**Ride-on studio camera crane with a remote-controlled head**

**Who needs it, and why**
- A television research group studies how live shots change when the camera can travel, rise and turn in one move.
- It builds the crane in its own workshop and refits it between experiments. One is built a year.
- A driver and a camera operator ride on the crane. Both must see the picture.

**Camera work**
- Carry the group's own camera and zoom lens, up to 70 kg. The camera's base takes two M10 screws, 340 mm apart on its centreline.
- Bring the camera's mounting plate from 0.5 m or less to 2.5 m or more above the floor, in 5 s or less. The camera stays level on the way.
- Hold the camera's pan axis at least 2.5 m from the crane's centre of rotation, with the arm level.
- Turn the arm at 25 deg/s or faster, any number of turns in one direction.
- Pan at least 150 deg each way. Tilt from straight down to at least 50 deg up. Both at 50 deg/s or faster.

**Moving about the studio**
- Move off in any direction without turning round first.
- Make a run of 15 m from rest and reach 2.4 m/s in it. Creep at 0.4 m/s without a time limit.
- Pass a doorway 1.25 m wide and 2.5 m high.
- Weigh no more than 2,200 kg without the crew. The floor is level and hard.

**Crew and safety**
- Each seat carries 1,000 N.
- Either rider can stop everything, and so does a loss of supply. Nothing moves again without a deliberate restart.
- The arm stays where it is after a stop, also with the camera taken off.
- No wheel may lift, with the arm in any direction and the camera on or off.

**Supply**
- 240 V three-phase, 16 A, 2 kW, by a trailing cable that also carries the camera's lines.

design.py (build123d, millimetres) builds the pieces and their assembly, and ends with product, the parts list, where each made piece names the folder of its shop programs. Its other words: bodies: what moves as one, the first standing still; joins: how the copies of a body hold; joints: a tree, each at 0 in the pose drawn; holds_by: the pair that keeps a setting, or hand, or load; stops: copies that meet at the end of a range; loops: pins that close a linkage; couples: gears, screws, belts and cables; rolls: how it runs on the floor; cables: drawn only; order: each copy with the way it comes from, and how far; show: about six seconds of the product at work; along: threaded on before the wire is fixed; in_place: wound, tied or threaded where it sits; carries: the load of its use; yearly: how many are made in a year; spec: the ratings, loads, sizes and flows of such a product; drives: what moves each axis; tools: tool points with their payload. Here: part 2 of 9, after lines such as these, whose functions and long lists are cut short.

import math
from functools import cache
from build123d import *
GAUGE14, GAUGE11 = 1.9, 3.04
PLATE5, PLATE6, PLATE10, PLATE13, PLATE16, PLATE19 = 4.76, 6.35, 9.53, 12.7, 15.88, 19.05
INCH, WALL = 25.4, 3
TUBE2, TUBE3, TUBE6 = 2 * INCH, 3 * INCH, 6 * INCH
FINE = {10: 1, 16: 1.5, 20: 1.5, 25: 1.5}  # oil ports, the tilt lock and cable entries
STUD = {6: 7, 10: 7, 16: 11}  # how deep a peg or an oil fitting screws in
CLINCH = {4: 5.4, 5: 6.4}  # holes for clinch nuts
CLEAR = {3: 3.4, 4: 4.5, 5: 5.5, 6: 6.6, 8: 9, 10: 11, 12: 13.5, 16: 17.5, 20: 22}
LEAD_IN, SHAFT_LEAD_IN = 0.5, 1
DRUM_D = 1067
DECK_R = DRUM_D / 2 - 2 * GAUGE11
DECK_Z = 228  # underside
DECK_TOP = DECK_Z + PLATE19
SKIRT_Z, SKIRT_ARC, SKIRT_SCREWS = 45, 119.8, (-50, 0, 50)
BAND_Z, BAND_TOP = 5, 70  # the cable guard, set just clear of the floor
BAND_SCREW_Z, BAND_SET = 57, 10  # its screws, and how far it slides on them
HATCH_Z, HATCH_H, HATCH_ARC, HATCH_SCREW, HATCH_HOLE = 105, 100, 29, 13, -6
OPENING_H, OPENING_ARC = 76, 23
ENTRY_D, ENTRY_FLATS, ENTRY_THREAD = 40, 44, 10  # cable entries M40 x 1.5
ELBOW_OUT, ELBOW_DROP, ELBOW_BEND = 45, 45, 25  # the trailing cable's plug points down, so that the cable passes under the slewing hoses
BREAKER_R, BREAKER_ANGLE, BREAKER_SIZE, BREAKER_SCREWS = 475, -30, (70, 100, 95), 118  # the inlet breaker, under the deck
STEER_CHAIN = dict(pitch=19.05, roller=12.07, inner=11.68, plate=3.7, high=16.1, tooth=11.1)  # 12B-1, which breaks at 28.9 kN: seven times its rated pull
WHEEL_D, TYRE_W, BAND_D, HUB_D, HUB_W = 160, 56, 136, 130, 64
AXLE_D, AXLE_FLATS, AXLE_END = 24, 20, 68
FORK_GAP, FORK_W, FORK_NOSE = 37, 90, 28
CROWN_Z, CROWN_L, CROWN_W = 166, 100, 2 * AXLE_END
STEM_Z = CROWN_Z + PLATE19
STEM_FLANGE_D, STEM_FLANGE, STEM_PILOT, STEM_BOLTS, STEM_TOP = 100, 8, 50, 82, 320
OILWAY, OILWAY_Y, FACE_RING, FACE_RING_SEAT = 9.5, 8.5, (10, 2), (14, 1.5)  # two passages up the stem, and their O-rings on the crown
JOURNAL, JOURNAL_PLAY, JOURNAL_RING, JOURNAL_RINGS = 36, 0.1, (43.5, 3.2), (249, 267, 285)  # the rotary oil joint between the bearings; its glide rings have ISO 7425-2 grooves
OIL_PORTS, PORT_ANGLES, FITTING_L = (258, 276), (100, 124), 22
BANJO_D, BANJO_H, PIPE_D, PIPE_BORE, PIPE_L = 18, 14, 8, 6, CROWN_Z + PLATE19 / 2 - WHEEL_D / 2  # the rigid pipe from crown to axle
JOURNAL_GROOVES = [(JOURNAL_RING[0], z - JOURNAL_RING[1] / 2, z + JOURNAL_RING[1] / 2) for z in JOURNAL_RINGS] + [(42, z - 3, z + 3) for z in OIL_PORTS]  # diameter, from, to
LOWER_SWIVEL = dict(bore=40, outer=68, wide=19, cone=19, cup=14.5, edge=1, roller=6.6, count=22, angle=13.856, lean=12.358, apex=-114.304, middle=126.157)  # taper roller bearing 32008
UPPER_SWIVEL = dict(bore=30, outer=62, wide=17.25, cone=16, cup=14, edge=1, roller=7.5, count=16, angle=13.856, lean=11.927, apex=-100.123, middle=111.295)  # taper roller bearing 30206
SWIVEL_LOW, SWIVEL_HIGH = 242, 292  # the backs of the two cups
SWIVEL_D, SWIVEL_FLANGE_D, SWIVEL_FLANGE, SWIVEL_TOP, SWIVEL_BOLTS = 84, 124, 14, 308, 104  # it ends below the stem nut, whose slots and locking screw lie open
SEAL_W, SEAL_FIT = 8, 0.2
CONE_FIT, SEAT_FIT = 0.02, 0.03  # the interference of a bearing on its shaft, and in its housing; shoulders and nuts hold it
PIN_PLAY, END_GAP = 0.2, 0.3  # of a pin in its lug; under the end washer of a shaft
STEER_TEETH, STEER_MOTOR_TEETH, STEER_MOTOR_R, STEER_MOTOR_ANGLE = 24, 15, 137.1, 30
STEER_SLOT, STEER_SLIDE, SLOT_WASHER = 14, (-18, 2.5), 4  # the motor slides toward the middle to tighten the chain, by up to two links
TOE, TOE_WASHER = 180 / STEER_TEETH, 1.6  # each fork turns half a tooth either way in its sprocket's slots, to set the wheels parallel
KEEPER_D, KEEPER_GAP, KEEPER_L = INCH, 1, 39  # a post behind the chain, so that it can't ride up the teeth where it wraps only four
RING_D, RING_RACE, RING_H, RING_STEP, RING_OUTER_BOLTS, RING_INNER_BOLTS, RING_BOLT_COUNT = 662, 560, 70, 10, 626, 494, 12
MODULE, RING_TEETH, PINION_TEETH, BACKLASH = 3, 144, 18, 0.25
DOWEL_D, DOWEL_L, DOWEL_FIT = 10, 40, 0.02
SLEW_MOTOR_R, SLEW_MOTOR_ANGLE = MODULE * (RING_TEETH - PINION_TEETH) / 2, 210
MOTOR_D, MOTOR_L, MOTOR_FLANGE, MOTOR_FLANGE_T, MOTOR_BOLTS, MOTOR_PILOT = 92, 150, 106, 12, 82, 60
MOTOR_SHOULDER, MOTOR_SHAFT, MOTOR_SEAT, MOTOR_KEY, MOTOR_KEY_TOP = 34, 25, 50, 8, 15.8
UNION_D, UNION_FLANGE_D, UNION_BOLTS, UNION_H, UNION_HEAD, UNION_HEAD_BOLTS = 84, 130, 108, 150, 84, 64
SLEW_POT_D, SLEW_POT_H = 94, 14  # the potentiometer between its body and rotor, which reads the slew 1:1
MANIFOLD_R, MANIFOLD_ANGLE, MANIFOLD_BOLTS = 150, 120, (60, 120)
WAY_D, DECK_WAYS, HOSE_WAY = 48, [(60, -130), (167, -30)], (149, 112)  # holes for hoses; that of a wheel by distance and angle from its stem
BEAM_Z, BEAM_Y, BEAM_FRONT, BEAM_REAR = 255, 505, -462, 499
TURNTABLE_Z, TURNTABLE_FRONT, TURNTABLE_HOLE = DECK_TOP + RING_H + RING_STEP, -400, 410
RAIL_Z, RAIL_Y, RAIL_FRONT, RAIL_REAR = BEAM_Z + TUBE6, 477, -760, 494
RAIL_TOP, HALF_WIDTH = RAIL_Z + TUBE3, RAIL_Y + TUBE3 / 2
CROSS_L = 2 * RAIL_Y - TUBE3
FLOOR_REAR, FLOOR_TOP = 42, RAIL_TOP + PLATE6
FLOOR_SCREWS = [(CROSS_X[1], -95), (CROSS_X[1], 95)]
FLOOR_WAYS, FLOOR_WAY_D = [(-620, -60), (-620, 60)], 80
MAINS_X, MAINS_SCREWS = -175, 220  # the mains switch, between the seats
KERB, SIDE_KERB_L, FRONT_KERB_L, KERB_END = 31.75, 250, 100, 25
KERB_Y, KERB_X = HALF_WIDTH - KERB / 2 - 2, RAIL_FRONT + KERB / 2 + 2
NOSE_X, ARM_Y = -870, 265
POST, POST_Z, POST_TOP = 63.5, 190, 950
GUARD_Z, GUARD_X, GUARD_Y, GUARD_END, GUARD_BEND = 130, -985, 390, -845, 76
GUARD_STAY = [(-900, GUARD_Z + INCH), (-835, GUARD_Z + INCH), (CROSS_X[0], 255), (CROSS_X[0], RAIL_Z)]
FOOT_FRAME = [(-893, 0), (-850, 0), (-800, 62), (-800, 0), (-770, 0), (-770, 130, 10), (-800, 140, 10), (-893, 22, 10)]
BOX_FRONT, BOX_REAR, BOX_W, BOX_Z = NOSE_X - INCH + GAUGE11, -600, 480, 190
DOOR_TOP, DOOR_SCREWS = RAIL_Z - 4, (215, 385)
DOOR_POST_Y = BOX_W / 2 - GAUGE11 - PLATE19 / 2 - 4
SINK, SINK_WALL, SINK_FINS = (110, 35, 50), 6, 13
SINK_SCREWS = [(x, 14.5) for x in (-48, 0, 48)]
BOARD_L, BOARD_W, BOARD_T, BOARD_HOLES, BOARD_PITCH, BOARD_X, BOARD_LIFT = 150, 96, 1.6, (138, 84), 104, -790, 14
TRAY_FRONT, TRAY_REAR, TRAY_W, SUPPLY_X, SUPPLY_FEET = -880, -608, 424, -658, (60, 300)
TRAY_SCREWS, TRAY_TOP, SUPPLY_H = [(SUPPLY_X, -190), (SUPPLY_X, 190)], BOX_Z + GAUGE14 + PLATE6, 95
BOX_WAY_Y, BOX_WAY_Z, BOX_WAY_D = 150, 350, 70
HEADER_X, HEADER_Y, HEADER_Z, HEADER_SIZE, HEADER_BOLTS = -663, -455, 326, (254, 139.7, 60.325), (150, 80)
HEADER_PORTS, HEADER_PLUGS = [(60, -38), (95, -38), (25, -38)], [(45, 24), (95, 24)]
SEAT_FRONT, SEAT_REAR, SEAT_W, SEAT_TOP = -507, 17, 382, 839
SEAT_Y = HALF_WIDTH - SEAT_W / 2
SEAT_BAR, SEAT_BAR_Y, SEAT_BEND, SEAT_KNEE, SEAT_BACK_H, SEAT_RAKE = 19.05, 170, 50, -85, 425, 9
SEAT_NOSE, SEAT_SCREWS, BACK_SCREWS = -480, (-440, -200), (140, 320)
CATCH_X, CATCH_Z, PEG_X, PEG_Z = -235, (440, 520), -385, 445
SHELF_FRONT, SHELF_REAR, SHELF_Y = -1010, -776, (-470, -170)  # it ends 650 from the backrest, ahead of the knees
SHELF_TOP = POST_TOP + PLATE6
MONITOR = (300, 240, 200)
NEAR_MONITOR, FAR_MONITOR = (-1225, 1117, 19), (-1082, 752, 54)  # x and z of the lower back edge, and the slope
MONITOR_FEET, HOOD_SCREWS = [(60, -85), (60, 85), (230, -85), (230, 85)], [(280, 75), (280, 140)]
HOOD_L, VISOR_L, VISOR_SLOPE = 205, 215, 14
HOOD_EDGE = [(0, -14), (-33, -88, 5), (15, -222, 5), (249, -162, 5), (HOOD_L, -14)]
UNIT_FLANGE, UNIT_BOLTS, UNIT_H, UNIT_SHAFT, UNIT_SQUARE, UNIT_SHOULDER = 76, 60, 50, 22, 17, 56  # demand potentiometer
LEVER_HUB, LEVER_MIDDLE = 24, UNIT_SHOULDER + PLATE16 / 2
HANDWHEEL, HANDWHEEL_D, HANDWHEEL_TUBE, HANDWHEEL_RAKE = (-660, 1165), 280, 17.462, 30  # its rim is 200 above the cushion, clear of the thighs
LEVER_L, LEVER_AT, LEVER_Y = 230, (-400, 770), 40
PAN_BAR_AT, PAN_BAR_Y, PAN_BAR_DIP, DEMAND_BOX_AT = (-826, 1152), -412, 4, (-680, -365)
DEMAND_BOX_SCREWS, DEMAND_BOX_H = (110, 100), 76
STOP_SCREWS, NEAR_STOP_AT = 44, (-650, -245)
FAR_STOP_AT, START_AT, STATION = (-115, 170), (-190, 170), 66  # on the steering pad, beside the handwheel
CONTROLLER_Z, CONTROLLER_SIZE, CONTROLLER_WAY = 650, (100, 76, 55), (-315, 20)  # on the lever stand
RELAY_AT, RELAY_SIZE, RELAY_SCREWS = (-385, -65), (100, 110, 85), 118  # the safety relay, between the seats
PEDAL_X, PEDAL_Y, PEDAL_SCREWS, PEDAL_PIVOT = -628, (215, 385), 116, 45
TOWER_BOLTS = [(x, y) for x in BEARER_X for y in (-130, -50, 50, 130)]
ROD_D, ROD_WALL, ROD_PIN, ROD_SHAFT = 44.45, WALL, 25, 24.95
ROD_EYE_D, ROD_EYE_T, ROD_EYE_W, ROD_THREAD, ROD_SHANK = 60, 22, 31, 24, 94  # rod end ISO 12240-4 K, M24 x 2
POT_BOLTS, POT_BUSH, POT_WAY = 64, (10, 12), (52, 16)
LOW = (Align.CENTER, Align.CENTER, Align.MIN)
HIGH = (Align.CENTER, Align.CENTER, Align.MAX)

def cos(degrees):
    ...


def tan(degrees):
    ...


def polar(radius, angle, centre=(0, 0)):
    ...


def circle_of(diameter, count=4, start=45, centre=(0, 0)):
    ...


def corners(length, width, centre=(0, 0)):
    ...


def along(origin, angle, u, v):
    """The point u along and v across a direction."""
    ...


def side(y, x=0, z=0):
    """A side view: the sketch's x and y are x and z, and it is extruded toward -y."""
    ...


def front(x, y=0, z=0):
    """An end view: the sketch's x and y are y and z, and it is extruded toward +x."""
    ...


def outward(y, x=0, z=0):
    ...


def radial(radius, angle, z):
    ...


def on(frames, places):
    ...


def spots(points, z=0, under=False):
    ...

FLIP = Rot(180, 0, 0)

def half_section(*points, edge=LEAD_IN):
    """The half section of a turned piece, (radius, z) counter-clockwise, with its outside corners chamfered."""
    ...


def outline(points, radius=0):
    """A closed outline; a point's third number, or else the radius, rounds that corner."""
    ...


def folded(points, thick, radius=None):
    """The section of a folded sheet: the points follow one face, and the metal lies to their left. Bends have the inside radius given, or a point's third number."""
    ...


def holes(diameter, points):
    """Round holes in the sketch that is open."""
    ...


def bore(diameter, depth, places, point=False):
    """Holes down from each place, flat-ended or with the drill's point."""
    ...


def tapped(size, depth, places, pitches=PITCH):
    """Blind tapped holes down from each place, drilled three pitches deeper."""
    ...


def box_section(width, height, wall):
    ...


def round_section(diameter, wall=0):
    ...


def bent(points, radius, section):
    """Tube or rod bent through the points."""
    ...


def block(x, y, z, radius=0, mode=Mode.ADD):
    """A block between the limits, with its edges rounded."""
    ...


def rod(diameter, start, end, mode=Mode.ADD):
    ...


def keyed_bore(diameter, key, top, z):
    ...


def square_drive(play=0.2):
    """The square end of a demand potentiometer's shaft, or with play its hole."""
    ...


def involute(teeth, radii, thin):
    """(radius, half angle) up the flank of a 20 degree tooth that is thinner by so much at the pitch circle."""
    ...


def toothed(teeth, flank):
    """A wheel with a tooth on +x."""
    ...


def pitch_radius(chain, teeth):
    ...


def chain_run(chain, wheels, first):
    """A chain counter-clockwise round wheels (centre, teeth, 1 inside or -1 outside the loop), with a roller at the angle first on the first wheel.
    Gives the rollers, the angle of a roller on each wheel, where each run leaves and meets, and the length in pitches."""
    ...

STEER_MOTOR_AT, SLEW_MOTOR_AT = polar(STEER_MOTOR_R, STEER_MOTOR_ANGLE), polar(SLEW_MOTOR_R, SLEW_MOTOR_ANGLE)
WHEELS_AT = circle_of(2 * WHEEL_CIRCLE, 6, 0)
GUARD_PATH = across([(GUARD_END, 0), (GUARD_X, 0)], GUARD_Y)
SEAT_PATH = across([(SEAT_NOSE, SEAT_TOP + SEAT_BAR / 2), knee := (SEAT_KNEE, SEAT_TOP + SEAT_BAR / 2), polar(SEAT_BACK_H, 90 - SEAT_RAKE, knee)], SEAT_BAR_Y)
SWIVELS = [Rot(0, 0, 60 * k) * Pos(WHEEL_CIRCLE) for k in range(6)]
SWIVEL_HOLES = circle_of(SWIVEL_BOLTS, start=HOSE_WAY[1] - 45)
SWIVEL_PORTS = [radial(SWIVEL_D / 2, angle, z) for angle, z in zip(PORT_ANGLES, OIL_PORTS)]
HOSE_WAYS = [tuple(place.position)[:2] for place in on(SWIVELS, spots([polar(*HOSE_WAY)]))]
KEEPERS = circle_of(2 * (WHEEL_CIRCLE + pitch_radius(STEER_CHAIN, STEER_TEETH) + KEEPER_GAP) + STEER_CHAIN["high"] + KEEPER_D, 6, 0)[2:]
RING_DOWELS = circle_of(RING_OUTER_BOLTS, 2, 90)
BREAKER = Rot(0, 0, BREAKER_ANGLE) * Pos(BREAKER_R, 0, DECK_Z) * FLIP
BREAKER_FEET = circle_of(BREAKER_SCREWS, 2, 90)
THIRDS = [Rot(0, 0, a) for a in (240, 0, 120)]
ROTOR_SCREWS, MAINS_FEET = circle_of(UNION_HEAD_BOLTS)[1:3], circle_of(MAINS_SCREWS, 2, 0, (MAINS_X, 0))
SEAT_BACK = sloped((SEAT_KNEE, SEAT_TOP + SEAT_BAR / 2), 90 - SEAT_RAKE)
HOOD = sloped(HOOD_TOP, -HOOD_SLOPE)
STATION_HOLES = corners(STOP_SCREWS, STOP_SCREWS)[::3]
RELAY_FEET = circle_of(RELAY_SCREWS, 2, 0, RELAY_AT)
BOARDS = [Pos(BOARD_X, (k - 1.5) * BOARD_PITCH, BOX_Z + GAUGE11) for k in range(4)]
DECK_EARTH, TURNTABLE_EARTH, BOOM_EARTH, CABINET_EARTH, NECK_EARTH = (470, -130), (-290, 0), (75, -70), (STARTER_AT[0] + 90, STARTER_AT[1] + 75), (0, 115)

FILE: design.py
def cone_shape(bearing):
    """The inner ring, with its rollers and cage."""
    back, wide, roller, apex, lean, middle = [bearing[k] for k in ("wide", "cone", "roller", "apex", "lean", "middle")]
    taper, length, low, high = bearing["angle"] - lean, 0.68 * wide, back - 0.87 * wide, back - 0.19 * wide
    small, large = [(z - apex) * tan(lean - taper) + 0.05 for z in (low, high)]
    r, cage, flare = bearing["bore"] / 2, (bearing["bore"] + bearing["outer"]) / 4 + 0.2 * roller, 0.41 * wide * tan(lean)
    with BuildPart() as cone:
        with Locations((0, 0, (low + high) / 2)):
            Cone(cage - flare, cage + flare, 0.82 * wide)
            Cone(cage - flare - 0.12 * roller, cage + flare - 0.12 * roller, 0.82 * wide, mode=Mode.SUBTRACT)
        with Locations(*[Rot(0, 0, 360 * k / bearing["count"]) * Pos(0, 0, apex) * Rot(0, lean, 0) * Pos(0, 0, middle) for k in range(bearing["count"])]):
            Cone((middle - length / 2) * tan(taper), (middle + length / 2) * tan(taper), length)
        revolve(half_section((r, back - wide), (small + 0.12 * roller, back - wide), (small + 0.12 * roller, low), (small, low), (large, high),
                             (large + 0.35 * roller, high), (large + 0.35 * roller, back), (r, back), edge=0), axis=Axis.Z)
        fillet(cone.edges().filter_by(GeomType.CIRCLE).group_by(Axis.Z)[-1].sort_by(SortBy.RADIUS)[0], bearing["edge"])
    return cone.part


def tube_plug_shape(tube, wall):
    r = tube / 2 - wall + 0.04
    with BuildPart() as plug:
        revolve(half_section((0, -14), (r - 1, -14), (r, -12), (r, 0), (tube / 2, 0), (tube / 2, 2), (tube / 2 - 2, 4), (0, 4), edge=0), axis=Axis.Z)
    return plug.part


def grommet_shape(hole, panel, wall=5):
    r = hole / 2
    with BuildPart() as grommet:
        revolve(half_section((r - wall, -2), (r + 1, -2), (r + 1, 0), (r, 0), (r, panel), (r + 4, panel), (r + 4, panel + 2), (r - wall, panel + 2), edge=0.4), axis=Axis.Z)
    return grommet.part


def gland_shape(size, flats, high, cable):
    with BuildPart() as gland:
        with BuildSketch():
            RegularPolygon(flats / 2, 6, major_radius=False)
        extrude(amount=6.5)
        revolve(half_section((0, -8), (size / 2, -8), (size / 2, 9), (flats / 2, 9), (flats / 2, high - 6), (flats / 2 - 5, high), (0, high), edge=0), axis=Axis.Z)
        bore(cable, high + 9, [Pos(0, 0, high)])
    return gland.part


def sprocket_teeth(chain, teeth):
    """The toothed plate, with a roller's seat on +x."""
    radius, seat, edges = pitch_radius(chain, teeth), chain["roller"] / 2 + 0.15, []
    foot = polar(seat, 115, (radius, 0))
    tip = polar(0.22 * chain["pitch"] / cos(25) + seat * tan(25), 25, foot)
    for k in range(teeth):
        at = lambda p, hand, k=k: Vector(p[0], hand * p[1]).rotate(Axis.Z, 360 * k / teeth)
        edges += [Edge.make_line(at(tip, -1), at(foot, -1)), Edge.make_three_point_arc(at(foot, -1), at((radius - seat, 0), 1), at(foot, 1)),
                  Edge.make_line(at(foot, 1), at(tip, 1)), Edge.make_line(at(tip, 1), at(tip, -1, k + 1))]
    return Face(Wire(edges))


def sprocket_shape(chain, teeth, teeth_at, hub, length, shaft, key, key_top):
    with BuildPart() as sprocket:
        extrude(Pos(0, 0, teeth_at - chain["tooth"] / 2) * sprocket_teeth(chain, teeth), chain["tooth"], dir=(0, 0, 1))
        Cylinder(hub / 2, length, align=LOW)
        keyed_bore(shaft, key, key_top, (0, length))
    return sprocket.part


def chain_shape(chain, wheels, first):
    """Roller chain; the link plates of each side are drawn as one band."""
    rollers, _, runs, _ = chain_run(chain, wheels, first)
    rims = []
    for out in (chain["high"] / 2, -chain["high"] / 2):
        edges = []
        for k, (centre, teeth, hand) in enumerate(wheels):
            come, (go, leave, meet) = runs[k - 1][0], runs[k]
            radius, middle = hand * pitch_radius(chain, teeth) + out, come + hand * ((go - come) * hand % 360) / 2
            edges += [Edge.make_three_point_arc(*[polar(radius, a - 90, centre) for a in (come, middle, go)]), Edge.make_line(polar(out, go - 90, leave), polar(out, go - 90, meet))]
        rims.append(Wire(edges))
    with BuildPart() as links:
        for z in (chain["inner"] / 2, -chain["inner"] / 2 - chain["plate"]):
            extrude(Pos(0, 0, z) * Face(rims[0], rims[1:]), chain["plate"], dir=(0, 0, 1))
        with Locations(*rollers):
            Cylinder(chain["roller"] / 2, chain["inner"] + 1)
    return links.part


def make_rod_end():
    """Rod end with a lined ball; the pin lies along x, the shank along z."""
    with BuildPart() as end:
        rod(ROD_EYE_D, (-ROD_EYE_T / 2, 0, 0), (ROD_EYE_T / 2, 0, 0))
        rod(ROD_PIN + 6, (-ROD_EYE_W / 2, 0, 0), (ROD_EYE_W / 2, 0, 0))
        rod(ROD_EYE_T - 1, (0, 0, 0), (0, 0, 38))
        rod(ROD_THREAD, (0, 0, 37), (0, 0, ROD_SHANK))
        rod(ROD_PIN, (-ROD_EYE_W, 0, 0), (ROD_EYE_W, 0, 0), Mode.SUBTRACT)
    return end.part


def entry_shape(socket=False):
    """What screws into a cable entry: a blanking plug, or a multipole socket with its right-angle plug."""
    with BuildPart() as entry:
        with BuildSketch():
            RegularPolygon(ENTRY_FLATS / 2, 6, major_radius=False)
        extrude(amount=5)
        Cylinder(ENTRY_D / 2, ENTRY_THREAD, align=HIGH)
        if socket:
            add(bent([(0, 0, 0), (0, 0, ELBOW_OUT), (0, -ELBOW_DROP, ELBOW_OUT)], ELBOW_BEND, round_section(ENTRY_D)))
    return entry.part


def port_part_shape(size, flats, high, length=0, way_d=0):
    """A hexagon on a stud: a screwed plug, a peg, or with a way through it a hose fitting."""
    with BuildPart() as fitting:
        with BuildSketch():
            RegularPolygon(flats / 2, 6, major_radius=False)
        extrude(amount=high)
        Cylinder(size / 2, STUD[size], align=HIGH)
        if length:
            Cylinder(flats / 2 - 1.5, length, align=LOW)
        if way_d:
            bore(way_d, length + STUD[size] + 1, [Pos(0, 0, length)])
    return fitting.part


def make_fork_pipe():
    """A banjo eye at each end, drawn in one with its sealing washers"""
    middle = BANJO_H / 2
    with BuildPart() as pipe:
        with Locations((0, 0), (PIPE_L, 0)):
            Cylinder(BANJO_D / 2, BANJO_H, align=LOW)
        rod(PIPE_D, (0, 0, middle), (PIPE_L, 0, middle))
        rod(PIPE_BORE, (0, 0, middle), (PIPE_L, 0, middle), Mode.SUBTRACT)
        with Locations((0, 0, middle), (PIPE_L, 0, middle)):
            Cylinder(BANJO_D / 2 - 1.5, PIPE_D, mode=Mode.SUBTRACT)
            Cylinder(5, BANJO_H, mode=Mode.SUBTRACT)
    return pipe.part


def make_banjo_bolt():
    length = BANJO_H + STUD[10]
    with BuildPart() as bolt:
        with BuildSketch():
            RegularPolygon(7, 6, major_radius=False)
        extrude(amount=6)
        Cylinder(5, length, align=HIGH)
        rod(PIPE_BORE, (0, 0, -length), (0, 0, -3), Mode.SUBTRACT)
        rod(5.5, (-5, 0, -BANJO_H / 2), (5, 0, -BANJO_H / 2), Mode.SUBTRACT)
    return bolt.part


# Plain lengths of stock
def box_tube_shape(width, height, wall, length):
    with BuildPart() as tube:
        extrude(box_section(width, height, wall), length)
    return tube.part


def round_tube_shape(diameter, wall, length):
    with BuildPart() as tube:
        extrude(round_section(diameter, wall), length)
    return tube.part


def plate_shape(length, width, thick, corner=3):
    with BuildPart() as plate:
        with BuildSketch():
            RectangleRounded(length, width, corner)
        extrude(amount=thick)
    return plate.part


def shaft_shape(diameter, length, screws=True, lead_in=SHAFT_LEAD_IN):
    with BuildPart() as shaft:
        Cylinder(diameter / 2, length)
        chamfer(shaft.edges().filter_by(GeomType.CIRCLE), min(lead_in, diameter / 12))
        if screws:
            tapped(10, 22, [Pos(0, 0, length / 2), FLIP * Pos(0, 0, length / 2)])
    return shaft.part


# Chassis
def make_deck():
    steering, slewing = Pos(*STEER_MOTOR_AT) * Rot(0, 0, STEER_MOTOR_ANGLE), Pos(*SLEW_MOTOR_AT) * Rot(0, 0, SLEW_MOTOR_ANGLE)
    with BuildPart() as deck:
        with BuildSketch():
            Circle(DECK_R)
            holes(SWIVEL_D + 0.4, WHEELS_AT)
            holes(CLEAR[8], [place.position for place in on(SWIVELS, spots(SWIVEL_HOLES))])
            holes(CLEAR[12], circle_of(RING_OUTER_BOLTS, RING_BOLT_COUNT, 15))
            holes(DOWEL_D - DOWEL_FIT, RING_DOWELS)
            holes(CLEAR[8], KEEPERS)
            holes(6, [tuple(place.position)[:2] for place in on(BREAKER, spots(BREAKER_FEET))])
            holes(MOTOR_PILOT + 0.3, [SLEW_MOTOR_AT])
            holes(10, [place.position for place in on(slewing, spots(corners(MOTOR_BOLTS, MOTOR_BOLTS)))])
            for wide, points in ((MOTOR_PILOT + 1, [(0, 0)]), (STEER_SLOT, corners(MOTOR_BOLTS, MOTOR_BOLTS))):
                with Locations(*on(steering * Pos(sum(STEER_SLIDE) / 2), spots(points))):
                    SlotCenterToCenter(STEER_SLIDE[1] - STEER_SLIDE[0], wide, mode=Mode.SUBTRACT)
            holes(8, circle_of(UNION_BOLTS, start=75))
            holes(CLEAR[8], [along(polar(MANIFOLD_R, MANIFOLD_ANGLE), MANIFOLD_ANGLE, *p) for p in corners(*MANIFOLD_BOLTS)])
            holes(WAY_D, [(0, 0), *DECK_WAYS, *HOSE_WAYS])
        extrude(amount=PLATE19)
        tapped(6, 12, on(THIRDS, [radial(DECK_R, a, PLATE19 / 2) for a in SKIRT_SCREWS]))
        tapped(5, 9, spots([DECK_EARTH], 0, True))
    return deck.part


def drum_wall(radius, arc, z, high):
    """A rolled strip, outside the radius and centred on +x."""
    return Solid.revolve(Rot(0, 0, -arc / 2) * half_section((radius, z), (radius + GAUGE11, z), (radius + GAUGE11, z + high), (radius, z + high), edge=0), arc, axis=Axis.Z)


def band_screws(radius):
    return [radial(radius, a, BAND_SCREW_Z) for a in SKIRT_SCREWS]


def make_skirt():
    middle = HATCH_Z + HATCH_H / 2
    with BuildPart() as skirt:
        add(drum_wall(DECK_R, SKIRT_ARC, SKIRT_Z, DECK_TOP - SKIRT_Z))
        add(Solid.revolve(Rot(0, 0, -OPENING_ARC / 2) * half_section(*[(DECK_R + r, middle + z * OPENING_H / 2) for r, z in ((-5, -1), (9, -1), (9, 1), (-5, 1))], edge=0), OPENING_ARC, axis=Axis.Z), mode=Mode.SUBTRACT)
        bore(CLEAR[6], 6, [radial(DECK_R + GAUGE11, a, DECK_Z + PLATE19 / 2) for a in SKIRT_SCREWS])
        bore(CLINCH[5], 6, [radial(DECK_R + GAUGE11, s * HATCH_SCREW, middle) for s in (-1, 1)] + band_screws(DECK_R + GAUGE11))
    return skirt.part


def make_cable_guard():
    with BuildPart() as band:
        add(drum_wall(DECK_R + GAUGE11, SKIRT_ARC, BAND_Z, BAND_TOP - BAND_Z))
        with BuildSketch(*[Plane(place) for place in band_screws(DECK_R)]):
            SlotCenterToCenter(BAND_SET, CLEAR[5], rotation=90)
        extrude(amount=3 * GAUGE11, mode=Mode.SUBTRACT)
    return band.part


def make_hatch():
    with BuildPart() as hatch:
        add(drum_wall(DECK_R + GAUGE11, HATCH_ARC, HATCH_Z, HATCH_H))
        bore(CLEAR[5], 6, [radial(DRUM_D / 2, s * HATCH_SCREW, HATCH_Z + HATCH_H / 2) for s in (-1, 1)])
        bore(ENTRY_D + 0.5, 6, [radial(DRUM_D / 2, HATCH_HOLE, HATCH_Z + HATCH_H / 2)])
    return hatch.part


def make_swivel_housing():  # it is also the fixed half of the wheel's rotary oil joint
    lower, upper, r = (LOWER_SWIVEL["outer"] - SEAT_FIT) / 2, (UPPER_SWIVEL["outer"] - SEAT_FIT) / 2, (JOURNAL + JOURNAL_PLAY) / 2
    foot = DECK_Z - SWIVEL_FLANGE
    with BuildPart() as housing:
        revolve(half_section((lower, foot), (SWIVEL_FLANGE_D / 2, foot), (SWIVEL_FLANGE_D / 2, DECK_Z), (SWIVEL_D / 2, DECK_Z), (SWIVEL_D / 2, SWIVEL_TOP), (upper, SWIVEL_TOP),
                             (upper, SWIVEL_HIGH), (upper - 4, SWIVEL_HIGH), (upper - 4, SWIVEL_HIGH - 2.5), (r, SWIVEL_HIGH - 2.5),
                             (r, SWIVEL_LOW + 2.5), (lower - 4, SWIVEL_LOW + 2.5), (lower - 4, SWIVEL_LOW), (lower, SWIVEL_LOW)), Axis.Z)
        for diameter, low, high in JOURNAL_GROOVES:
            rod(diameter, (0, 0, low), (0, 0, high), Mode.SUBTRACT)
        bore(8, SWIVEL_FLANGE + 1, spots(SWIVEL_HOLES, DECK_Z))
        tapped(10, 9, SWIVEL_PORTS, FINE)
        bore(5.5, SWIVEL_D / 2 - 10, SWIVEL_PORTS)
    return housing.part


def make_dust_cap():
    r, high = (SWIVEL_D - SEAL_FIT) / 2, STEM_TOP + 2 - SWIVEL_TOP
    with BuildPart() as cap:
        revolve(half_section((r, -6), (r + 2, -6), (r + 2, high + 2), (0, high + 2), (0, high), (r - 2, high), (r - 2, 0), (r, 0)), axis=Axis.Z)
    return cap.part


STEM_NUT_Z, JOURNAL_SHAFT = SWIVEL_HIGH + UPPER_SWIVEL["wide"], JOURNAL - 0.05


def thread_relief(diameter, nut):
    """The groove where a thread runs out, under the nut that begins at this height."""
    r = diameter / 2
    revolve(half_section((r - 1.2, nut - 4), (r + 1, nut - 4), (r + 1, nut - 1), (r - 1.2, nut - 1), edge=0), axis=Axis.Z, mode=Mode.SUBTRACT)


def make_stem():  # the mouths of its cross holes are rounded by hand, to pass the glide rings
    lower, upper, thread_r, r = (LOWER_SWIVEL["bore"] + CONE_FIT) / 2, (UPPER_SWIVEL["bore"] + CONE_FIT) / 2, UPPER_SWIVEL["bore"] / 2, JOURNAL_SHAFT / 2
    flange, shoulder = STEM_Z + STEM_FLANGE, SWIVEL_LOW - LOWER_SWIVEL["wide"]
    with BuildPart() as stem:
        revolve(half_section((0, STEM_Z), (STEM_FLANGE_D / 2, STEM_Z), (STEM_FLANGE_D / 2, flange), (STEM_PILOT / 2, flange), (STEM_PILOT / 2, shoulder), (lower, shoulder), (lower, SWIVEL_LOW),
                             (r, SWIVEL_LOW), (r, SWIVEL_HIGH - 4), (r - 1.2, SWIVEL_HIGH), (upper, SWIVEL_HIGH), (upper, STEM_NUT_Z - 3), (thread_r, STEM_NUT_Z - 2), (thread_r, STEM_TOP), (0, STEM_TOP)), Axis.Z)
        thread_relief(UPPER_SWIVEL["bore"], STEM_NUT_Z)
        bore(CLEAR[8], STEM_FLANGE + 1, spots(circle_of(STEM_BOLTS), flange))
        for s, z in zip((1, -1), OIL_PORTS):
            bore(OILWAY, z + 3 - STEM_Z, spots([(0, s * OILWAY_Y)], STEM_Z, True), point=True)
            bore(5.5, r - OILWAY_Y, [radial(r, 90 * s, z)])
    return stem.part


def make_wheel_sprocket():
    with BuildPart() as sprocket:
        with BuildSketch():
            add(sprocket_teeth(STEER_CHAIN, STEER_TEETH))
            holes(STEM_PILOT + 0.05, [(0, 0)])
            for angle in range(45, 360, 90):
                SlotArc(Edge.make_three_point_arc(*[polar(STEM_BOLTS / 2, angle + turn) for turn in (-TOE, 0, TOE)]), CLEAR[8], mode=Mode.SUBTRACT)
        extrude(amount=STEER_CHAIN["tooth"])
    return sprocket.part


def make_chain_keeper():
    with BuildPart() as keeper:
        Cylinder(KEEPER_D / 2, KEEPER_L, align=HIGH)
        tapped(8, 18, [Pos()])
    return keeper.part


def make_fork_crown():
    ways = spots([(0, -OILWAY_Y), (0, OILWAY_Y)], PLATE19)
    with BuildPart() as crown:
        with BuildSketch():
            RectangleRounded(CROWN_L, CROWN_W, 5)
            holes(8, circle_of(STEM_BOLTS))
        extrude(amount=PLATE19)
        bore(8.5, 12, ways, point=True)
        bore(*FACE_RING_SEAT, ways)
        tapped(10, 9, outward(CROWN_W / 2, 0, PLATE19 / 2), FINE)
        bore(6, CROWN_W / 2 - OILWAY_Y - 0.5, outward(CROWN_W / 2, 0, PLATE19 / 2), point=True)
    return crown.part


def make_fork_leg():
    top, slot = CROWN_Z - WHEEL_D / 2, AXLE_FLATS / 2 + 0.1
    with BuildPart() as leg:
        with BuildSketch():
            add(outline([(-FORK_W / 2, top), (-FORK_NOSE, -22, 6), (FORK_NOSE, -22, 6), (FORK_W / 2, top)]))
            add(Circle(AXLE_D / 2 + 0.04, mode=Mode.PRIVATE) & Rectangle(2 * slot, 40, mode=Mode.PRIVATE), mode=Mode.SUBTRACT)
            Rectangle(2 * slot, 30, align=(Align.CENTER, Align.MAX), mode=Mode.SUBTRACT)
        extrude(amount=PLATE13)
    return leg.part


AXLE_ENDS = [Pos(0, 0, AXLE_END), FLIP * Pos(0, 0, AXLE_END)]


def make_wheel_axle():  # the fixed part of a hub motor or hub brake, with an oil port in each end
    with BuildPart() as axle:
        Cylinder(AXLE_D / 2, 2 * (FORK_GAP + PLATE13) - 0.6)
        Box(AXLE_FLATS, 40, 2 * AXLE_END, mode=Mode.INTERSECT)
        Cylinder(AXLE_FLATS / 2 - 0.01, 2 * AXLE_END)
        Cylinder(18, 2 * FORK_GAP)
        Cylinder(HUB_D / 2 - 16, HUB_W - 20)
        bore(10, 10, AXLE_ENDS)
    return axle.part


def make_wheel_hub():
    with BuildPart() as hub:
        Cylinder(HUB_D / 2, HUB_W)
        Cylinder(HUB_D / 2 - 15.5, HUB_W - 19.9, mode=Mode.SUBTRACT)
        Cylinder(18.03, HUB_W, mode=Mode.SUBTRACT)
    return hub.part


def make_tyre():
    with BuildPart() as tyre:
        Cylinder(WHEEL_D / 2, TYRE_W)
        fillet(tyre.edges().filter_by(GeomType.CIRCLE), 5)
        Cylinder(BAND_D / 2, TYRE_W, mode=Mode.SUBTRACT)
    return tyre.part


def make_tyre_band():
    with BuildPart() as band:
        Cylinder(BAND_D / 2, TYRE_W)
        Cylinder(HUB_D / 2 - 0.04, TYRE_W, mode=Mode.SUBTRACT)
    return band.part


def make_oil_motor():
    with BuildPart() as motor:
        with BuildSketch():
            RectangleRounded(MOTOR_FLANGE, MOTOR_FLANGE, 10)
            holes(CLEAR[10], corners(MOTOR_BOLTS, MOTOR_BOLTS))
        extrude(amount=-MOTOR_FLANGE_T)
        Cylinder(MOTOR_D / 2, MOTOR_L, align=HIGH)
        Cylinder(MOTOR_PILOT / 2, 8, align=LOW)
        block((-22, 22), (30, 54), (-120, -60))  # port face
        rod(32.06, (0, 0, -100), (0, 0, 9), Mode.SUBTRACT)
    return motor.part


def drive_shaft_shape(collar, inside, shoulder, shaft, seat, key, key_top, screw):
    """A motor's output shaft, with its key and a tapped end."""
    with BuildPart() as part:
        revolve(half_section((0, -inside), (collar / 2, -inside), (collar / 2, shoulder), (shaft / 2 - 0.01, shoulder), (shaft / 2 - 0.01, shoulder + seat - END_GAP), (0, shoulder + seat - END_GAP)), axis=Axis.Z)
        block((0, key_top - 0.2), (0.01 - key / 2, key / 2 - 0.01), (shoulder + 3, shoulder + seat - 3))
        bore(screw, 2.5 * screw, [Pos(0, 0, shoulder + seat - END_GAP)])
    return part.part


def make_slew_pinion():
    pitch = MODULE * PINION_TEETH / 2
    with BuildPart() as pinion:
        extrude(toothed(PINION_TEETH, involute(PINION_TEETH, [pitch + MODULE * f for f in (-1.25, -0.85, -0.5, -0.25, 0, 0.35, 0.7, 1)], BACKLASH)), MOTOR_SEAT, dir=(0, 0, 1))
        keyed_bore(MOTOR_SHAFT, MOTOR_KEY, MOTOR_KEY_TOP, (0, MOTOR_SEAT))
    return pinion.part


def make_slewing_ring_outer():
    race = RING_RACE / 2 + 0.05
    with BuildPart() as ring:
        revolve(half_section((race, 0), (RING_D / 2, 0), (RING_D / 2, RING_H), (race, RING_H), (race, 52), (race + 12, 40), (race, 28)), axis=Axis.Z)
        bore(12, 30, spots(circle_of(RING_OUTER_BOLTS, RING_BOLT_COUNT, 15), 0, True))
        bore(DOWEL_D, DOWEL_L - PLATE19 + 4, spots(RING_DOWELS, 0, True))
    return ring.part


def make_slewing_ring_inner():
    race, pitch, top = RING_RACE / 2, MODULE * RING_TEETH / 2, RING_H + RING_STEP
    with BuildPart() as ring:
        revolve(half_section((pitch - 10, RING_STEP), (race, RING_STEP), (race, 28), (race + 12, 40), (race, 52), (race, top), (pitch + 8, top), (pitch + 8, RING_H), (pitch - 10, RING_H), edge=0), axis=Axis.Z)
        extrude(toothed(RING_TEETH, involute(RING_TEETH, [pitch + MODULE * f for f in (-0.8, 0.2, 1.25)], 0)), top, dir=(0, 0, 1), mode=Mode.SUBTRACT)
        bore(12, 30, spots(circle_of(RING_INNER_BOLTS, RING_BOLT_COUNT, 15), top))
    return ring.part


def make_rotary_joint_body():
    with BuildPart() as body:
        revolve(half_section((0, 0), (UNION_FLANGE_D / 2, 0), (UNION_FLANGE_D / 2, 10), (UNION_D / 2, 10), (UNION_D / 2, UNION_H), (28.03, UNION_H), (28.03, 10), (0, 10)), axis=Axis.Z)
        bore(CLEAR[8], 11, spots(circle_of(UNION_BOLTS, start=75), 10))
    return body.part


def make_rotary_joint_rotor():
    top = RAIL_TOP - DECK_TOP
    with BuildPart() as rotor:
        revolve(half_section((18, 10.05), (28, 10.05), (28, UNION_H + 0.5), (SLEW_POT_D / 2, UNION_H + 0.5), (SLEW_POT_D / 2, UNION_H + SLEW_POT_H),
                             (UNION_HEAD / 2, UNION_H + SLEW_POT_H), (UNION_HEAD / 2, top), (18, top)), axis=Axis.Z)
        bore(6, 16, spots(ROTOR_SCREWS, top))
    return rotor.part


def make_servo_manifold():
    with BuildPart() as manifold:
        block((-45, 45), (-80, 80), (-70, 0))
        for y in (-60, -20, 20, 60):  # servo valves for travel, steering and slew, and the brake valve
            block((-30, 30), (y - 17, y + 17), (-135, -68), 4)
        for y in (-62, 62):  # the priority valve and the freewheel valve, and above them the cross-line relief valves of slew and travel
            for z in (-55, -22):
                rod(22, (-44, y, z), (-80, y, z))
        bore(8, 18, spots(corners(*MANIFOLD_BOLTS)))
    return manifold.part


def make_inlet_breaker():
    deep, wide, high = BREAKER_SIZE
    with BuildPart() as breaker:
        block((-deep / 2, deep / 2), (-wide / 2, wide / 2), (0, high), 4)
        block((-20, 20), (-BREAKER_SCREWS / 2 - 9, BREAKER_SCREWS / 2 + 9), (0, 3))
        block((-32, -10), (-wide / 2 - 8, 1 - wide / 2), (18, 60), 2)  # its lever, which takes a padlock and faces the hatch
        bore(CLEAR[6], 4, spots(BREAKER_FEET, 3))
    return breaker.part


# Platform
def make_turntable_plate():
    rear = BEAM_REAR - TUBE2
    with BuildPart() as plate:
        with BuildSketch():
            add(outline(corners(rear - TURNTABLE_FRONT, 2 * BEAM_Y - TUBE3, ((rear + TURNTABLE_FRONT) / 2, 0))[:2] + [(rear, BEAM_Y - TUBE3 / 2), (rear, TUBE3 / 2 - BEAM_Y)], 5))
            holes(TURNTABLE_HOLE, [(0, 0)])
            holes(CLEAR[12], circle_of(RING_INNER_BOLTS, RING_BOLT_COUNT, 15))
        extrude(amount=PLATE19)
        tapped(5, 9, spots([TURNTABLE_EARTH], PLATE19))
    return plate.part


def rail_shape(hand):
    """hand: -1 the near rail, 1 the far one. It lies along z."""
    with BuildPart() as rail:
        extrude(Pos(0, 0, RAIL_FRONT) * box_section(TUBE3, TUBE3, PLATE6), RAIL_REAR - RAIL_FRONT)
        bore(6, PLATE6 + 1, [Pos(hand * (KERB_Y - RAIL_Y), TUBE3 / 2, RAIL_FRONT + 2 + x) * Rot(-90, 0, 0) for x in (KERB_END, SIDE_KERB_L - KERB_END)])
        for size, x, z in ((5, CATCH_X, CATCH_Z[0]), (6, PEG_X, PEG_Z)):
            bore(size, PLATE6 + 1, [Pos(hand * TUBE3 / 2, z - RAIL_Z - TUBE3 / 2, x) * Rot(0, 90 * hand, 0)])
    return rail.part


KERB_SCREWS = [(RAIL_FRONT + 2 + x, s * KERB_Y) for s in (-1, 1) for x in (KERB_END, SIDE_KERB_L - KERB_END)]
FRONT_KERB_Y = KERB_Y - KERB / 2 - FRONT_KERB_L / 2
FRONT_KERB_SCREWS = [(KERB_X, s * (FRONT_KERB_Y - d)) for s in (-1, 1) for d in (12, 38)]


def cross_member_shape(x, screws):
    with BuildPart() as member:
        extrude(box_section(TUBE2, TUBE3, PLATE6), CROSS_L / 2, both=True)
        bore(6, PLATE6 + 1, [Pos(at - x, TUBE3 / 2, -y) * Rot(-90, 0, 0) for at, y in screws])
    return member.part


def make_tower_bearer():
    with BuildPart() as bearer:
        Box(TUBE2, TUBE3, CROSS_L)
        tapped(16, 32, [Pos(0, TUBE3 / 2, y) * Rot(-90, 0, 0) for _, y in TOWER_BOLTS[:4]])
    return bearer.part


def make_floor():
    with BuildPart() as floor:
        with BuildSketch():
            with Locations(((RAIL_FRONT + FLOOR_REAR) / 2, 0)):
                RectangleRounded(FLOOR_REAR - RAIL_FRONT, 2 * HALF_WIDTH, 4)
            with Locations(*[((SEAT_FRONT + SEAT_REAR) / 2 + 20, s * (SEAT_Y - 30)) for s in (-1, 1)]):
                RectangleRounded(380, 240, 30, mode=Mode.SUBTRACT)  # to reach the seat screws
            holes(CLEAR[6], KERB_SCREWS + FRONT_KERB_SCREWS + FLOOR_SCREWS)
            holes(11, ROTOR_SCREWS)  # wide, so that the rotary joint finds its own axis
            holes(6, [(PEDAL_X, y + s * PEDAL_SCREWS / 2) for y in PEDAL_Y for s in (-1, 1)] + MAINS_FEET + RELAY_FEET)
            holes(36, [(0, 0)])
            holes(FLOOR_WAY_D, FLOOR_WAYS)
            holes(WAY_D + 16, [RELAY_AT])  # under the glands of the safety relay
            holes(POT_WAY[1], [CONTROLLER_WAY])
            with Locations((MAINS_X, 0)):
                SlotOverall(160, 80, mode=Mode.SUBTRACT)  # under the glands of the mains switch
        extrude(amount=PLATE6)
    return floor.part


def make_mains_switch():
    with BuildPart() as switch:
        block((-95, 95), (-65, 65), (0, 105), 4)
        block((-MAINS_SCREWS / 2 - 10, MAINS_SCREWS / 2 + 10), (-40, 40), (0, 3))
        rod(40, (-45, 0, 104), (-45, 0, 113))  # the key switch
        block((-5, 75), (-36, 36), (104, 111), 2)  # the flap over the fuses
        bore(CLEAR[6], 4, spots([(x - MAINS_X, y) for x, y in MAINS_FEET], 3))
    return switch.part


def kerb_shape(length, screws):
    with BuildPart() as kerb:
        Box(length, KERB, KERB, align=LOW)
        bore(CLEAR[6], KERB + 1, spots([(x, 0) for x in screws], KERB))
    return kerb.part


def make_seat_box():
    high = SEAT_TOP - FLOOR_TOP
    with BuildPart() as box:
        extrude(Plane.XZ * folded([(SEAT_REAR, high), (SEAT_FRONT, high), (SEAT_FRONT, 0)], GAUGE11), SEAT_W / 2 - GAUGE11, both=True)
        bore(CLEAR[6], 5, spots([(x, s * SEAT_BAR_Y) for x in SEAT_SCREWS for s in (-1, 1)], high))
    return box.part


def make_seat_box_side():
    high = SEAT_TOP - FLOOR_TOP
    with BuildPart() as plate:
        with BuildSketch():
            add(outline([(SEAT_FRONT, 0), (SEAT_REAR, 0), (SEAT_REAR, high), (SEAT_FRONT, high, 2 * GAUGE11)]))
            holes(CLINCH[5], [(CATCH_X, CATCH_Z[1] - FLOOR_TOP)])
        extrude(amount=GAUGE11)
    return plate.part


def make_seat_frame():
    z = SEAT_TOP + SEAT_BAR / 2
    with BuildPart() as frame:
        add(bent(SEAT_PATH, SEAT_BEND, round_section(SEAT_BAR)))
        bore(CLEAR[6], SEAT_BAR + 1, spots([(x, s * SEAT_BAR_Y) for x in SEAT_SCREWS for s in (-1, 1)], z + SEAT_BAR / 2))
        bore(CLEAR[6], SEAT_BAR + 1, on(SEAT_BACK, spots([(u, s * SEAT_BAR_Y) for u in BACK_SCREWS for s in (-1, 1)], SEAT_BAR / 2)))
    return frame.part


def cushion_shape(size, start, screws, corner):
    with BuildPart() as cushion:
        with BuildSketch():
            with Locations((start + size[0] / 2, 0)):
                RectangleRounded(size[0], size[1], corner)
        extrude(amount=size[2])
        fillet(cushion.edges().group_by(Axis.Z)[-1], min(0.55 * size[2], corner - 5))
        bore(6, 20, spots([(x, s * SEAT_BAR_Y) for x in screws for s in (-1, 1)], 0, True))
    return cushion.part


def make_seat_catch():
    half = (CATCH_Z[1] - CATCH_Z[0]) / 2
    with BuildPart() as catch:
        block((-10, 10), (-half - 20, half + 24), (0, 2))
        block((-8, 8), (8 - half, half - 8), (1, 14), 3)
        bore(CLEAR[5], 3, spots([(0, -half), (0, half)], 2))
    return catch.part


def make_guard_rail():
    with BuildPart() as rail:
        add(bent(GUARD_PATH, GUARD_BEND, round_section(INCH, WALL)))
    return rail.part


def make_guard_stay():
    with BuildPart() as stay:
        add(bent([(x, 0, z) for x, z in GUARD_STAY], GUARD_BEND, round_section(INCH, WALL)))
    return stay.part


def hoop_ring_shape(diameter, rod_d, wall=0):
    with BuildPart() as ring:
        revolve(Plane.XZ * Pos(diameter / 2, 0) * round_section(rod_d, wall), axis=Axis.Z)
    return ring.part


def make_foot_frame():
    with BuildPart() as frame:
        extrude(outline(FOOT_FRAME), PLATE10)
    return frame.part

def make_console_strut():
    foot = RAIL_Z + 14
    with BuildPart() as strut:
        with BuildSketch():
            add(outline([(RAIL_FRONT - 32, foot, 8), (RAIL_FRONT, foot), (RAIL_FRONT, foot + 48), (RAIL_FRONT - 14, foot + 48), (-905, 700, 20), (-872, POST_TOP), (SHELF_FRONT + 8, POST_TOP), (SHELF_FRONT + 8, 870, 20)]))
            add(outline([(-978, 925), (-978, 872), (-918, 755), (-898, 925)], 8), mode=Mode.SUBTRACT)
        extrude(amount=PLATE10)
    return strut.part


def make_amplifier_box():
    high = RAIL_Z - BOX_Z
    with BuildPart() as box:
        extrude(Plane.YZ.offset(BOX_FRONT) * folded([(-BOX_W / 2, high), (-BOX_W / 2, 0), (BOX_W / 2, 0), (BOX_W / 2, high)], GAUGE14), BOX_REAR - BOX_FRONT, dir=(1, 0, 0))
        bore(CLEAR[5], 3, spots(TRAY_SCREWS, GAUGE14))
    return box.part


def make_box_back():
    with BuildPart() as back:
        with BuildSketch():
            RectangleRounded(BOX_W, RAIL_Z - BOX_Z, 3)
            holes(BOX_WAY_D, [(s * BOX_WAY_Y, BOX_WAY_Z - (RAIL_Z + BOX_Z) / 2) for s in (-1, 1)])
            with GridLocations(16, 1, 10, 1):
                SlotOverall(120, 6, rotation=90, mode=Mode.SUBTRACT)  # vents
        extrude(amount=GAUGE14)
    return back.part


def make_door_post():
    with BuildPart() as post:
        Box(PLATE19, PLATE19, RAIL_Z - BOX_Z - GAUGE14, align=LOW)
        bore(6, PLATE19 + 1, [front(PLATE19 / 2, 0, z - BOX_Z - GAUGE14) for z in DOOR_SCREWS])
    return post.part


def make_box_door():
    with BuildPart() as door:
        with BuildSketch():
            with Locations((0, (DOOR_TOP - BOX_Z) / 2)):
                RectangleRounded(BOX_W, DOOR_TOP - BOX_Z, 3)
            holes(CLEAR[6], [(s * DOOR_POST_Y, z - BOX_Z) for s in (-1, 1) for z in DOOR_SCREWS])
            holes(ENTRY_D + 0.5, [(0, 75)])
        extrude(amount=GAUGE11)
    return door.part


def make_door_rail():
    with BuildPart() as rail:
        Box(BOX_W - 6, PLATE13, PLATE6, align=LOW)
        bore(CLEAR[6], PLATE6 + 1, spots([(-DOOR_POST_Y, 0), (DOOR_POST_Y, 0)], PLATE6))
    return rail.part


def make_amplifier_tray():  # the trimmers are set through the door; with its plugs drawn it slides out
    with BuildPart() as tray:
        with BuildSketch():
            with Locations(((TRAY_FRONT + TRAY_REAR) / 2, 0)):
                RectangleRounded(TRAY_REAR - TRAY_FRONT, TRAY_W, 4)
            holes(4.2, [p for board in BOARDS for p in corners(*BOARD_HOLES, (BOARD_X, board.position.Y))])
            holes(4, corners(*SUPPLY_FEET, (SUPPLY_X, 0)))
            holes(5, TRAY_SCREWS)
        extrude(amount=PLATE6)
    return tray.part


def make_servo_amplifier():
    with BuildPart() as board:
        with BuildSketch():
            Rectangle(BOARD_L, BOARD_W)
            holes(3.2, corners(*BOARD_HOLES) + SINK_SCREWS)
        extrude(amount=BOARD_T)
    return board.part


def make_heat_sink():
    (length, deep, high), y = SINK, SINK_SCREWS[0][1]
    with BuildPart() as sink:
        with BuildSketch():
            with Locations((0, y)):
                Rectangle(length, SINK_WALL)
                with GridLocations((length - 2) / (SINK_FINS - 1), 1, SINK_FINS, 1):
                    Rectangle(2, deep - SINK_WALL / 2, align=(Align.CENTER, Align.MIN))
        extrude(amount=high)
        bore(3, 8, spots(SINK_SCREWS, 0, True))
    return sink.part


def make_power_supply():
    with BuildPart() as supply:
        block((-42, 42), (-158, 158), (0, 3))
        block((-42, 42), (-140, 140), (2, SUPPLY_H), 2)
        bore(CLEAR[4], 4, spots(corners(*SUPPLY_FEET), 3))
    return supply.part


GALLERIES = [front(HEADER_SIZE[0] / 2, y, HEADER_SIZE[2] - 24) for y in (HEADER_PORTS[0][1], HEADER_PLUGS[0][1])]
GALLERY_LINK = side(-HEADER_SIZE[1] / 2, HEADER_PLUGS[1][0], HEADER_SIZE[2] - 27)


def make_oil_header():
    """It shares the pressure oil between ram and chassis; the upper ports take a gauge."""
    length, high, thick = HEADER_SIZE
    with BuildPart() as header:
        Box(length, high, thick, align=LOW)
        tapped(16, 14, spots(HEADER_PORTS + HEADER_PLUGS, thick) + GALLERIES + [GALLERY_LINK], FINE)
        bore(16 - FINE[16], length / 2 - 18, GALLERIES, point=True)
        bore(16 - FINE[16], high / 2 + HEADER_PLUGS[0][1] + 8, [GALLERY_LINK], point=True)
        tapped(8, 16, spots(corners(*HEADER_BOLTS), 0, True))
    return header.part


def make_header_bracket():
    with BuildPart() as bracket:
        with BuildSketch():
            add(outline([(-92, RAIL_Z - HEADER_Z), (-92, -58, 8), (92, -58, 8), (92, RAIL_Z - HEADER_Z)]))
            holes(CLEAR[8], corners(*HEADER_BOLTS))
        extrude(amount=PLATE6)
    return bracket.part


# Consoles
def make_console_shelf():
    with BuildPart() as shelf:
        with BuildSketch():
            with Locations(((SHELF_FRONT + SHELF_REAR) / 2, sum(SHELF_Y) / 2)):
                RectangleRounded(SHELF_REAR - SHELF_FRONT, SHELF_Y[1] - SHELF_Y[0], 15)
        extrude(amount=PLATE6)
    return shelf.part


def make_zoom_bracket():
    stand, tongue, root, rear = PAN_BAR_Y + PLATE10, PAN_BAR_AT[0] - 42, SHELF_REAR + 4, DEMAND_BOX_AT[0] + 75
    near, far = DEMAND_BOX_AT[1] - 68, NEAR_STOP_AT[1] + STATION / 2 + 4
    with BuildPart() as bracket:
        with BuildSketch():
            add(outline([(tongue, stand), (root, stand), (root, near, 8), (rear, near, 15), (rear, far, 15), (NEAR_STOP_AT[0] - 45, far, 15), (root, stand + 95, 15), (root, stand + 48, 8), (tongue, stand + 30, 8)]))
            holes(CLEAR[6], corners(*DEMAND_BOX_SCREWS, DEMAND_BOX_AT))
            holes(CLEAR[5], corners(STOP_SCREWS, STOP_SCREWS, NEAR_STOP_AT)[::3])
        extrude(amount=PLATE10)
    return bracket.part


def make_monitor_bracket():
    under = [along(NEAR_MONITOR[:2], NEAR_MONITOR[2], u, -GAUGE11) for u in (150, 290)]
    with BuildPart() as bracket:
        extrude(outline([*under, (-965, 1080, 30), (-925, SHELF_TOP), (-1000, SHELF_TOP), (-1015, 1090, 30)]), PLATE6)
    return bracket.part


def make_driver_bracket():
    under = [along(FAR_MONITOR[:2], FAR_MONITOR[2], u, -GAUGE11) for u in (170, 295)]
    pad = [along(HANDWHEEL, -HANDWHEEL_RAKE, u, -PLATE6) for u in (-20, 20)]
    with BuildPart() as bracket:
        extrude(outline([*under, (-885, 1000, 20), (-825, 1165, 50), *pad, (-788, 1118, 30), (NOSE_X + 22, 960, 60), (NOSE_X + 22, 800, 6), (NOSE_X - 22, 800, 6)]), PLATE6)
    return bracket.part


def make_steering_pad():  # its wing carries the driver's stop and start buttons
    half, rim = 45, STATION / 2 + 3
    (rear, y), tip = FAR_STOP_AT, START_AT[0] - rim
    with BuildPart() as pad:
        with BuildSketch():
            add(outline([(-half, -half), (half, -half), (half, half), (rear + rim, y + rim), (tip, y + rim), (tip, y - rim), (rear, y - rim), (-half, half)], 8))
            holes(5, corners(UNIT_BOLTS, UNIT_BOLTS))
            holes(CLEAR[5], [(at[0] + u, at[1] + v) for at in (FAR_STOP_AT, START_AT) for u, v in STATION_HOLES])
        extrude(amount=PLATE6)
    return pad.part


def make_monitor_tray():
    half, high = MONITOR[1] / 2 + 0.5 + GAUGE11, MONITOR[2] - 6
    with BuildPart() as tray:
        extrude(Plane.YZ * folded([(-half, high), (-half, -GAUGE11), (half, -GAUGE11), (half, high)], GAUGE11), MONITOR[0], dir=(1, 0, 0))
        extrude(Plane.XZ * outline([(0, -10), (MONITOR[0], -10), (MONITOR[0], 22), (235, 22), (14, high), (0, high)]), 2 * half, both=True, mode=Mode.INTERSECT)
        bore(CLEAR[6], 5, spots(MONITOR_FEET))
    return tray.part


def make_monitor():
    length, wide, high = MONITOR
    with BuildPart() as monitor:
        block((0, length), (-wide / 2, wide / 2), (0, high), 12)
        block((-22, 30), (-wide / 2 + 4, wide / 2 - 4), (high - 1, high + 4))  # lip over the sockets
        block((-1, 14), (-95, 95), (22, high - 22), mode=Mode.SUBTRACT)
        block((4, 15), (-80, -5), (35, high - 35))
        for y in (25, 65):
            rod(22, (15, y, 55), (-4, y, 55))
        block((length - 10, length + 1), (-92, 92), (30, high - 30), mode=Mode.SUBTRACT)  # screen
        for x in range(45, 260, 44):
            for y in (-85, -60, -35, 35, 60, 85):
                block((x, x + 36), (y - 5, y + 5), (high - 3, high + 1), mode=Mode.SUBTRACT)  # vents
        block((40, 265), (-9, 9), (high - 1, high + 7), 3)  # handle
        for s in (-1, 1):
            block((110, 255), (s * wide / 2 - 4, s * wide / 2 + 4), (62, 76), mode=Mode.SUBTRACT)
            block((100, 245), (s * wide / 2 - 2, s * wide / 2 + 2), (92, 170), mode=Mode.SUBTRACT)
        bore(6, 14, spots(MONITOR_FEET, 0, True))
        bore(5, 12, [place for x, z in HOOD_SCREWS for place in outward(wide / 2, x, z)])
    return monitor.part


def shade_shape(half, edge, sides=2):
    """A sheet folded over the screen: its roof lies on z = 0, and its sides have the outline given."""
    section = [(half, -300), (half, 0), (-half, 0), (-half, -300)][2 - sides:]
    with BuildPart() as shade:
        extrude(Plane.YZ.offset(-50) * folded(section, GAUGE14), 350, dir=(1, 0, 0))
        extrude(Plane.XZ * outline([(0, 5), *edge, (edge[-1][0], 5)]), 2 * half, both=True, mode=Mode.INTERSECT)
    return shade.part


def make_hood():
    """The roof and the near side. The far side is welded on: the channel is too deep for the press brake."""
    half = MONITOR[1] / 2 + GAUGE14
    with BuildPart() as hood:
        add(shade_shape(half, HOOD_EDGE, sides=1))
        bore(CLEAR[5], 3, on(HOOD.inverse(), [side(-half, x, z) for x, z in HOOD_SCREWS]))
    return hood.part


def make_hood_side():
    with BuildPart() as cheek:
        with BuildSketch():
            add(outline([(0, -GAUGE14), *HOOD_EDGE, (HOOD_L, -GAUGE14)]))
            holes(CLEAR[5], [(p.position.X, p.position.Z) for p in on(HOOD.inverse(), [Pos(x, 0, z) for x, z in HOOD_SCREWS])])
        extrude(amount=GAUGE14)
    return cheek.part


def make_visor():
    return shade_shape(MONITOR[1] / 2, [(0, -14), (-30, -24, 3), (-30, -95, 3), (VISOR_L - 14, -58, 5), (VISOR_L, -14)])


def make_script_holder():
    with BuildPart() as holder:
        extrude(outline([(268, 148), (345, 148), (345, 185), (292, 315), (212, 412), (196, 398), (268, 190)], 4), GAUGE11)
    return holder.part


def make_demand_unit():
    """A demand potentiometer in a flanged case, with a friction brake and end stops of its own."""
    with BuildPart() as case:
        with BuildSketch():
            RectangleRounded(UNIT_FLANGE, UNIT_FLANGE, 8)
            holes(CLEAR[5], corners(UNIT_BOLTS, UNIT_BOLTS))
        extrude(amount=6)
        Cylinder(29, UNIT_H, align=LOW)
        bore(UNIT_SHAFT + 6.06, UNIT_H - 8, [Pos(0, 0, UNIT_H)])
    return case.part


def make_demand_shaft():
    square = PLATE16 - END_GAP
    with BuildPart() as shaft:
        rod(UNIT_SHAFT + 6, (0, 0, 8.05), (0, 0, UNIT_SHOULDER))
        extrude(Pos(0, 0, UNIT_SHOULDER) * square_drive(0), square)
        bore(8, 20, [Pos(0, 0, UNIT_SHOULDER + square)])
    return shaft.part


def unit_stand_shape(centres, foot, width, controller=None):
    """An upright plate for demand potentiometers at the heights given."""
    top = max(centres) + 46
    with BuildPart() as stand:
        with BuildSketch():
            add(outline([(-width / 2, foot), (width / 2, foot), (46, top, 10), (-46, top, 10)]))
            holes(5, [p for z in centres for p in corners(UNIT_BOLTS, UNIT_BOLTS, (0, z))])
            if controller:
                holes(CLEAR[5], corners(STOP_SCREWS, STOP_SCREWS, (0, controller))[::3])
        extrude(amount=PLATE10)
    return stand.part


def make_control_lever():
    with BuildPart() as lever:
        with BuildSketch():
            add(outline([(0, -22), (LEVER_L, -14), (LEVER_L, 14), (0, 22)]))
            Circle(LEVER_HUB)
            add(square_drive(), mode=Mode.SUBTRACT)
        extrude(amount=PLATE16)
        tapped(8, 18, [front(LEVER_L, 0, PLATE16 / 2)])
    return lever.part
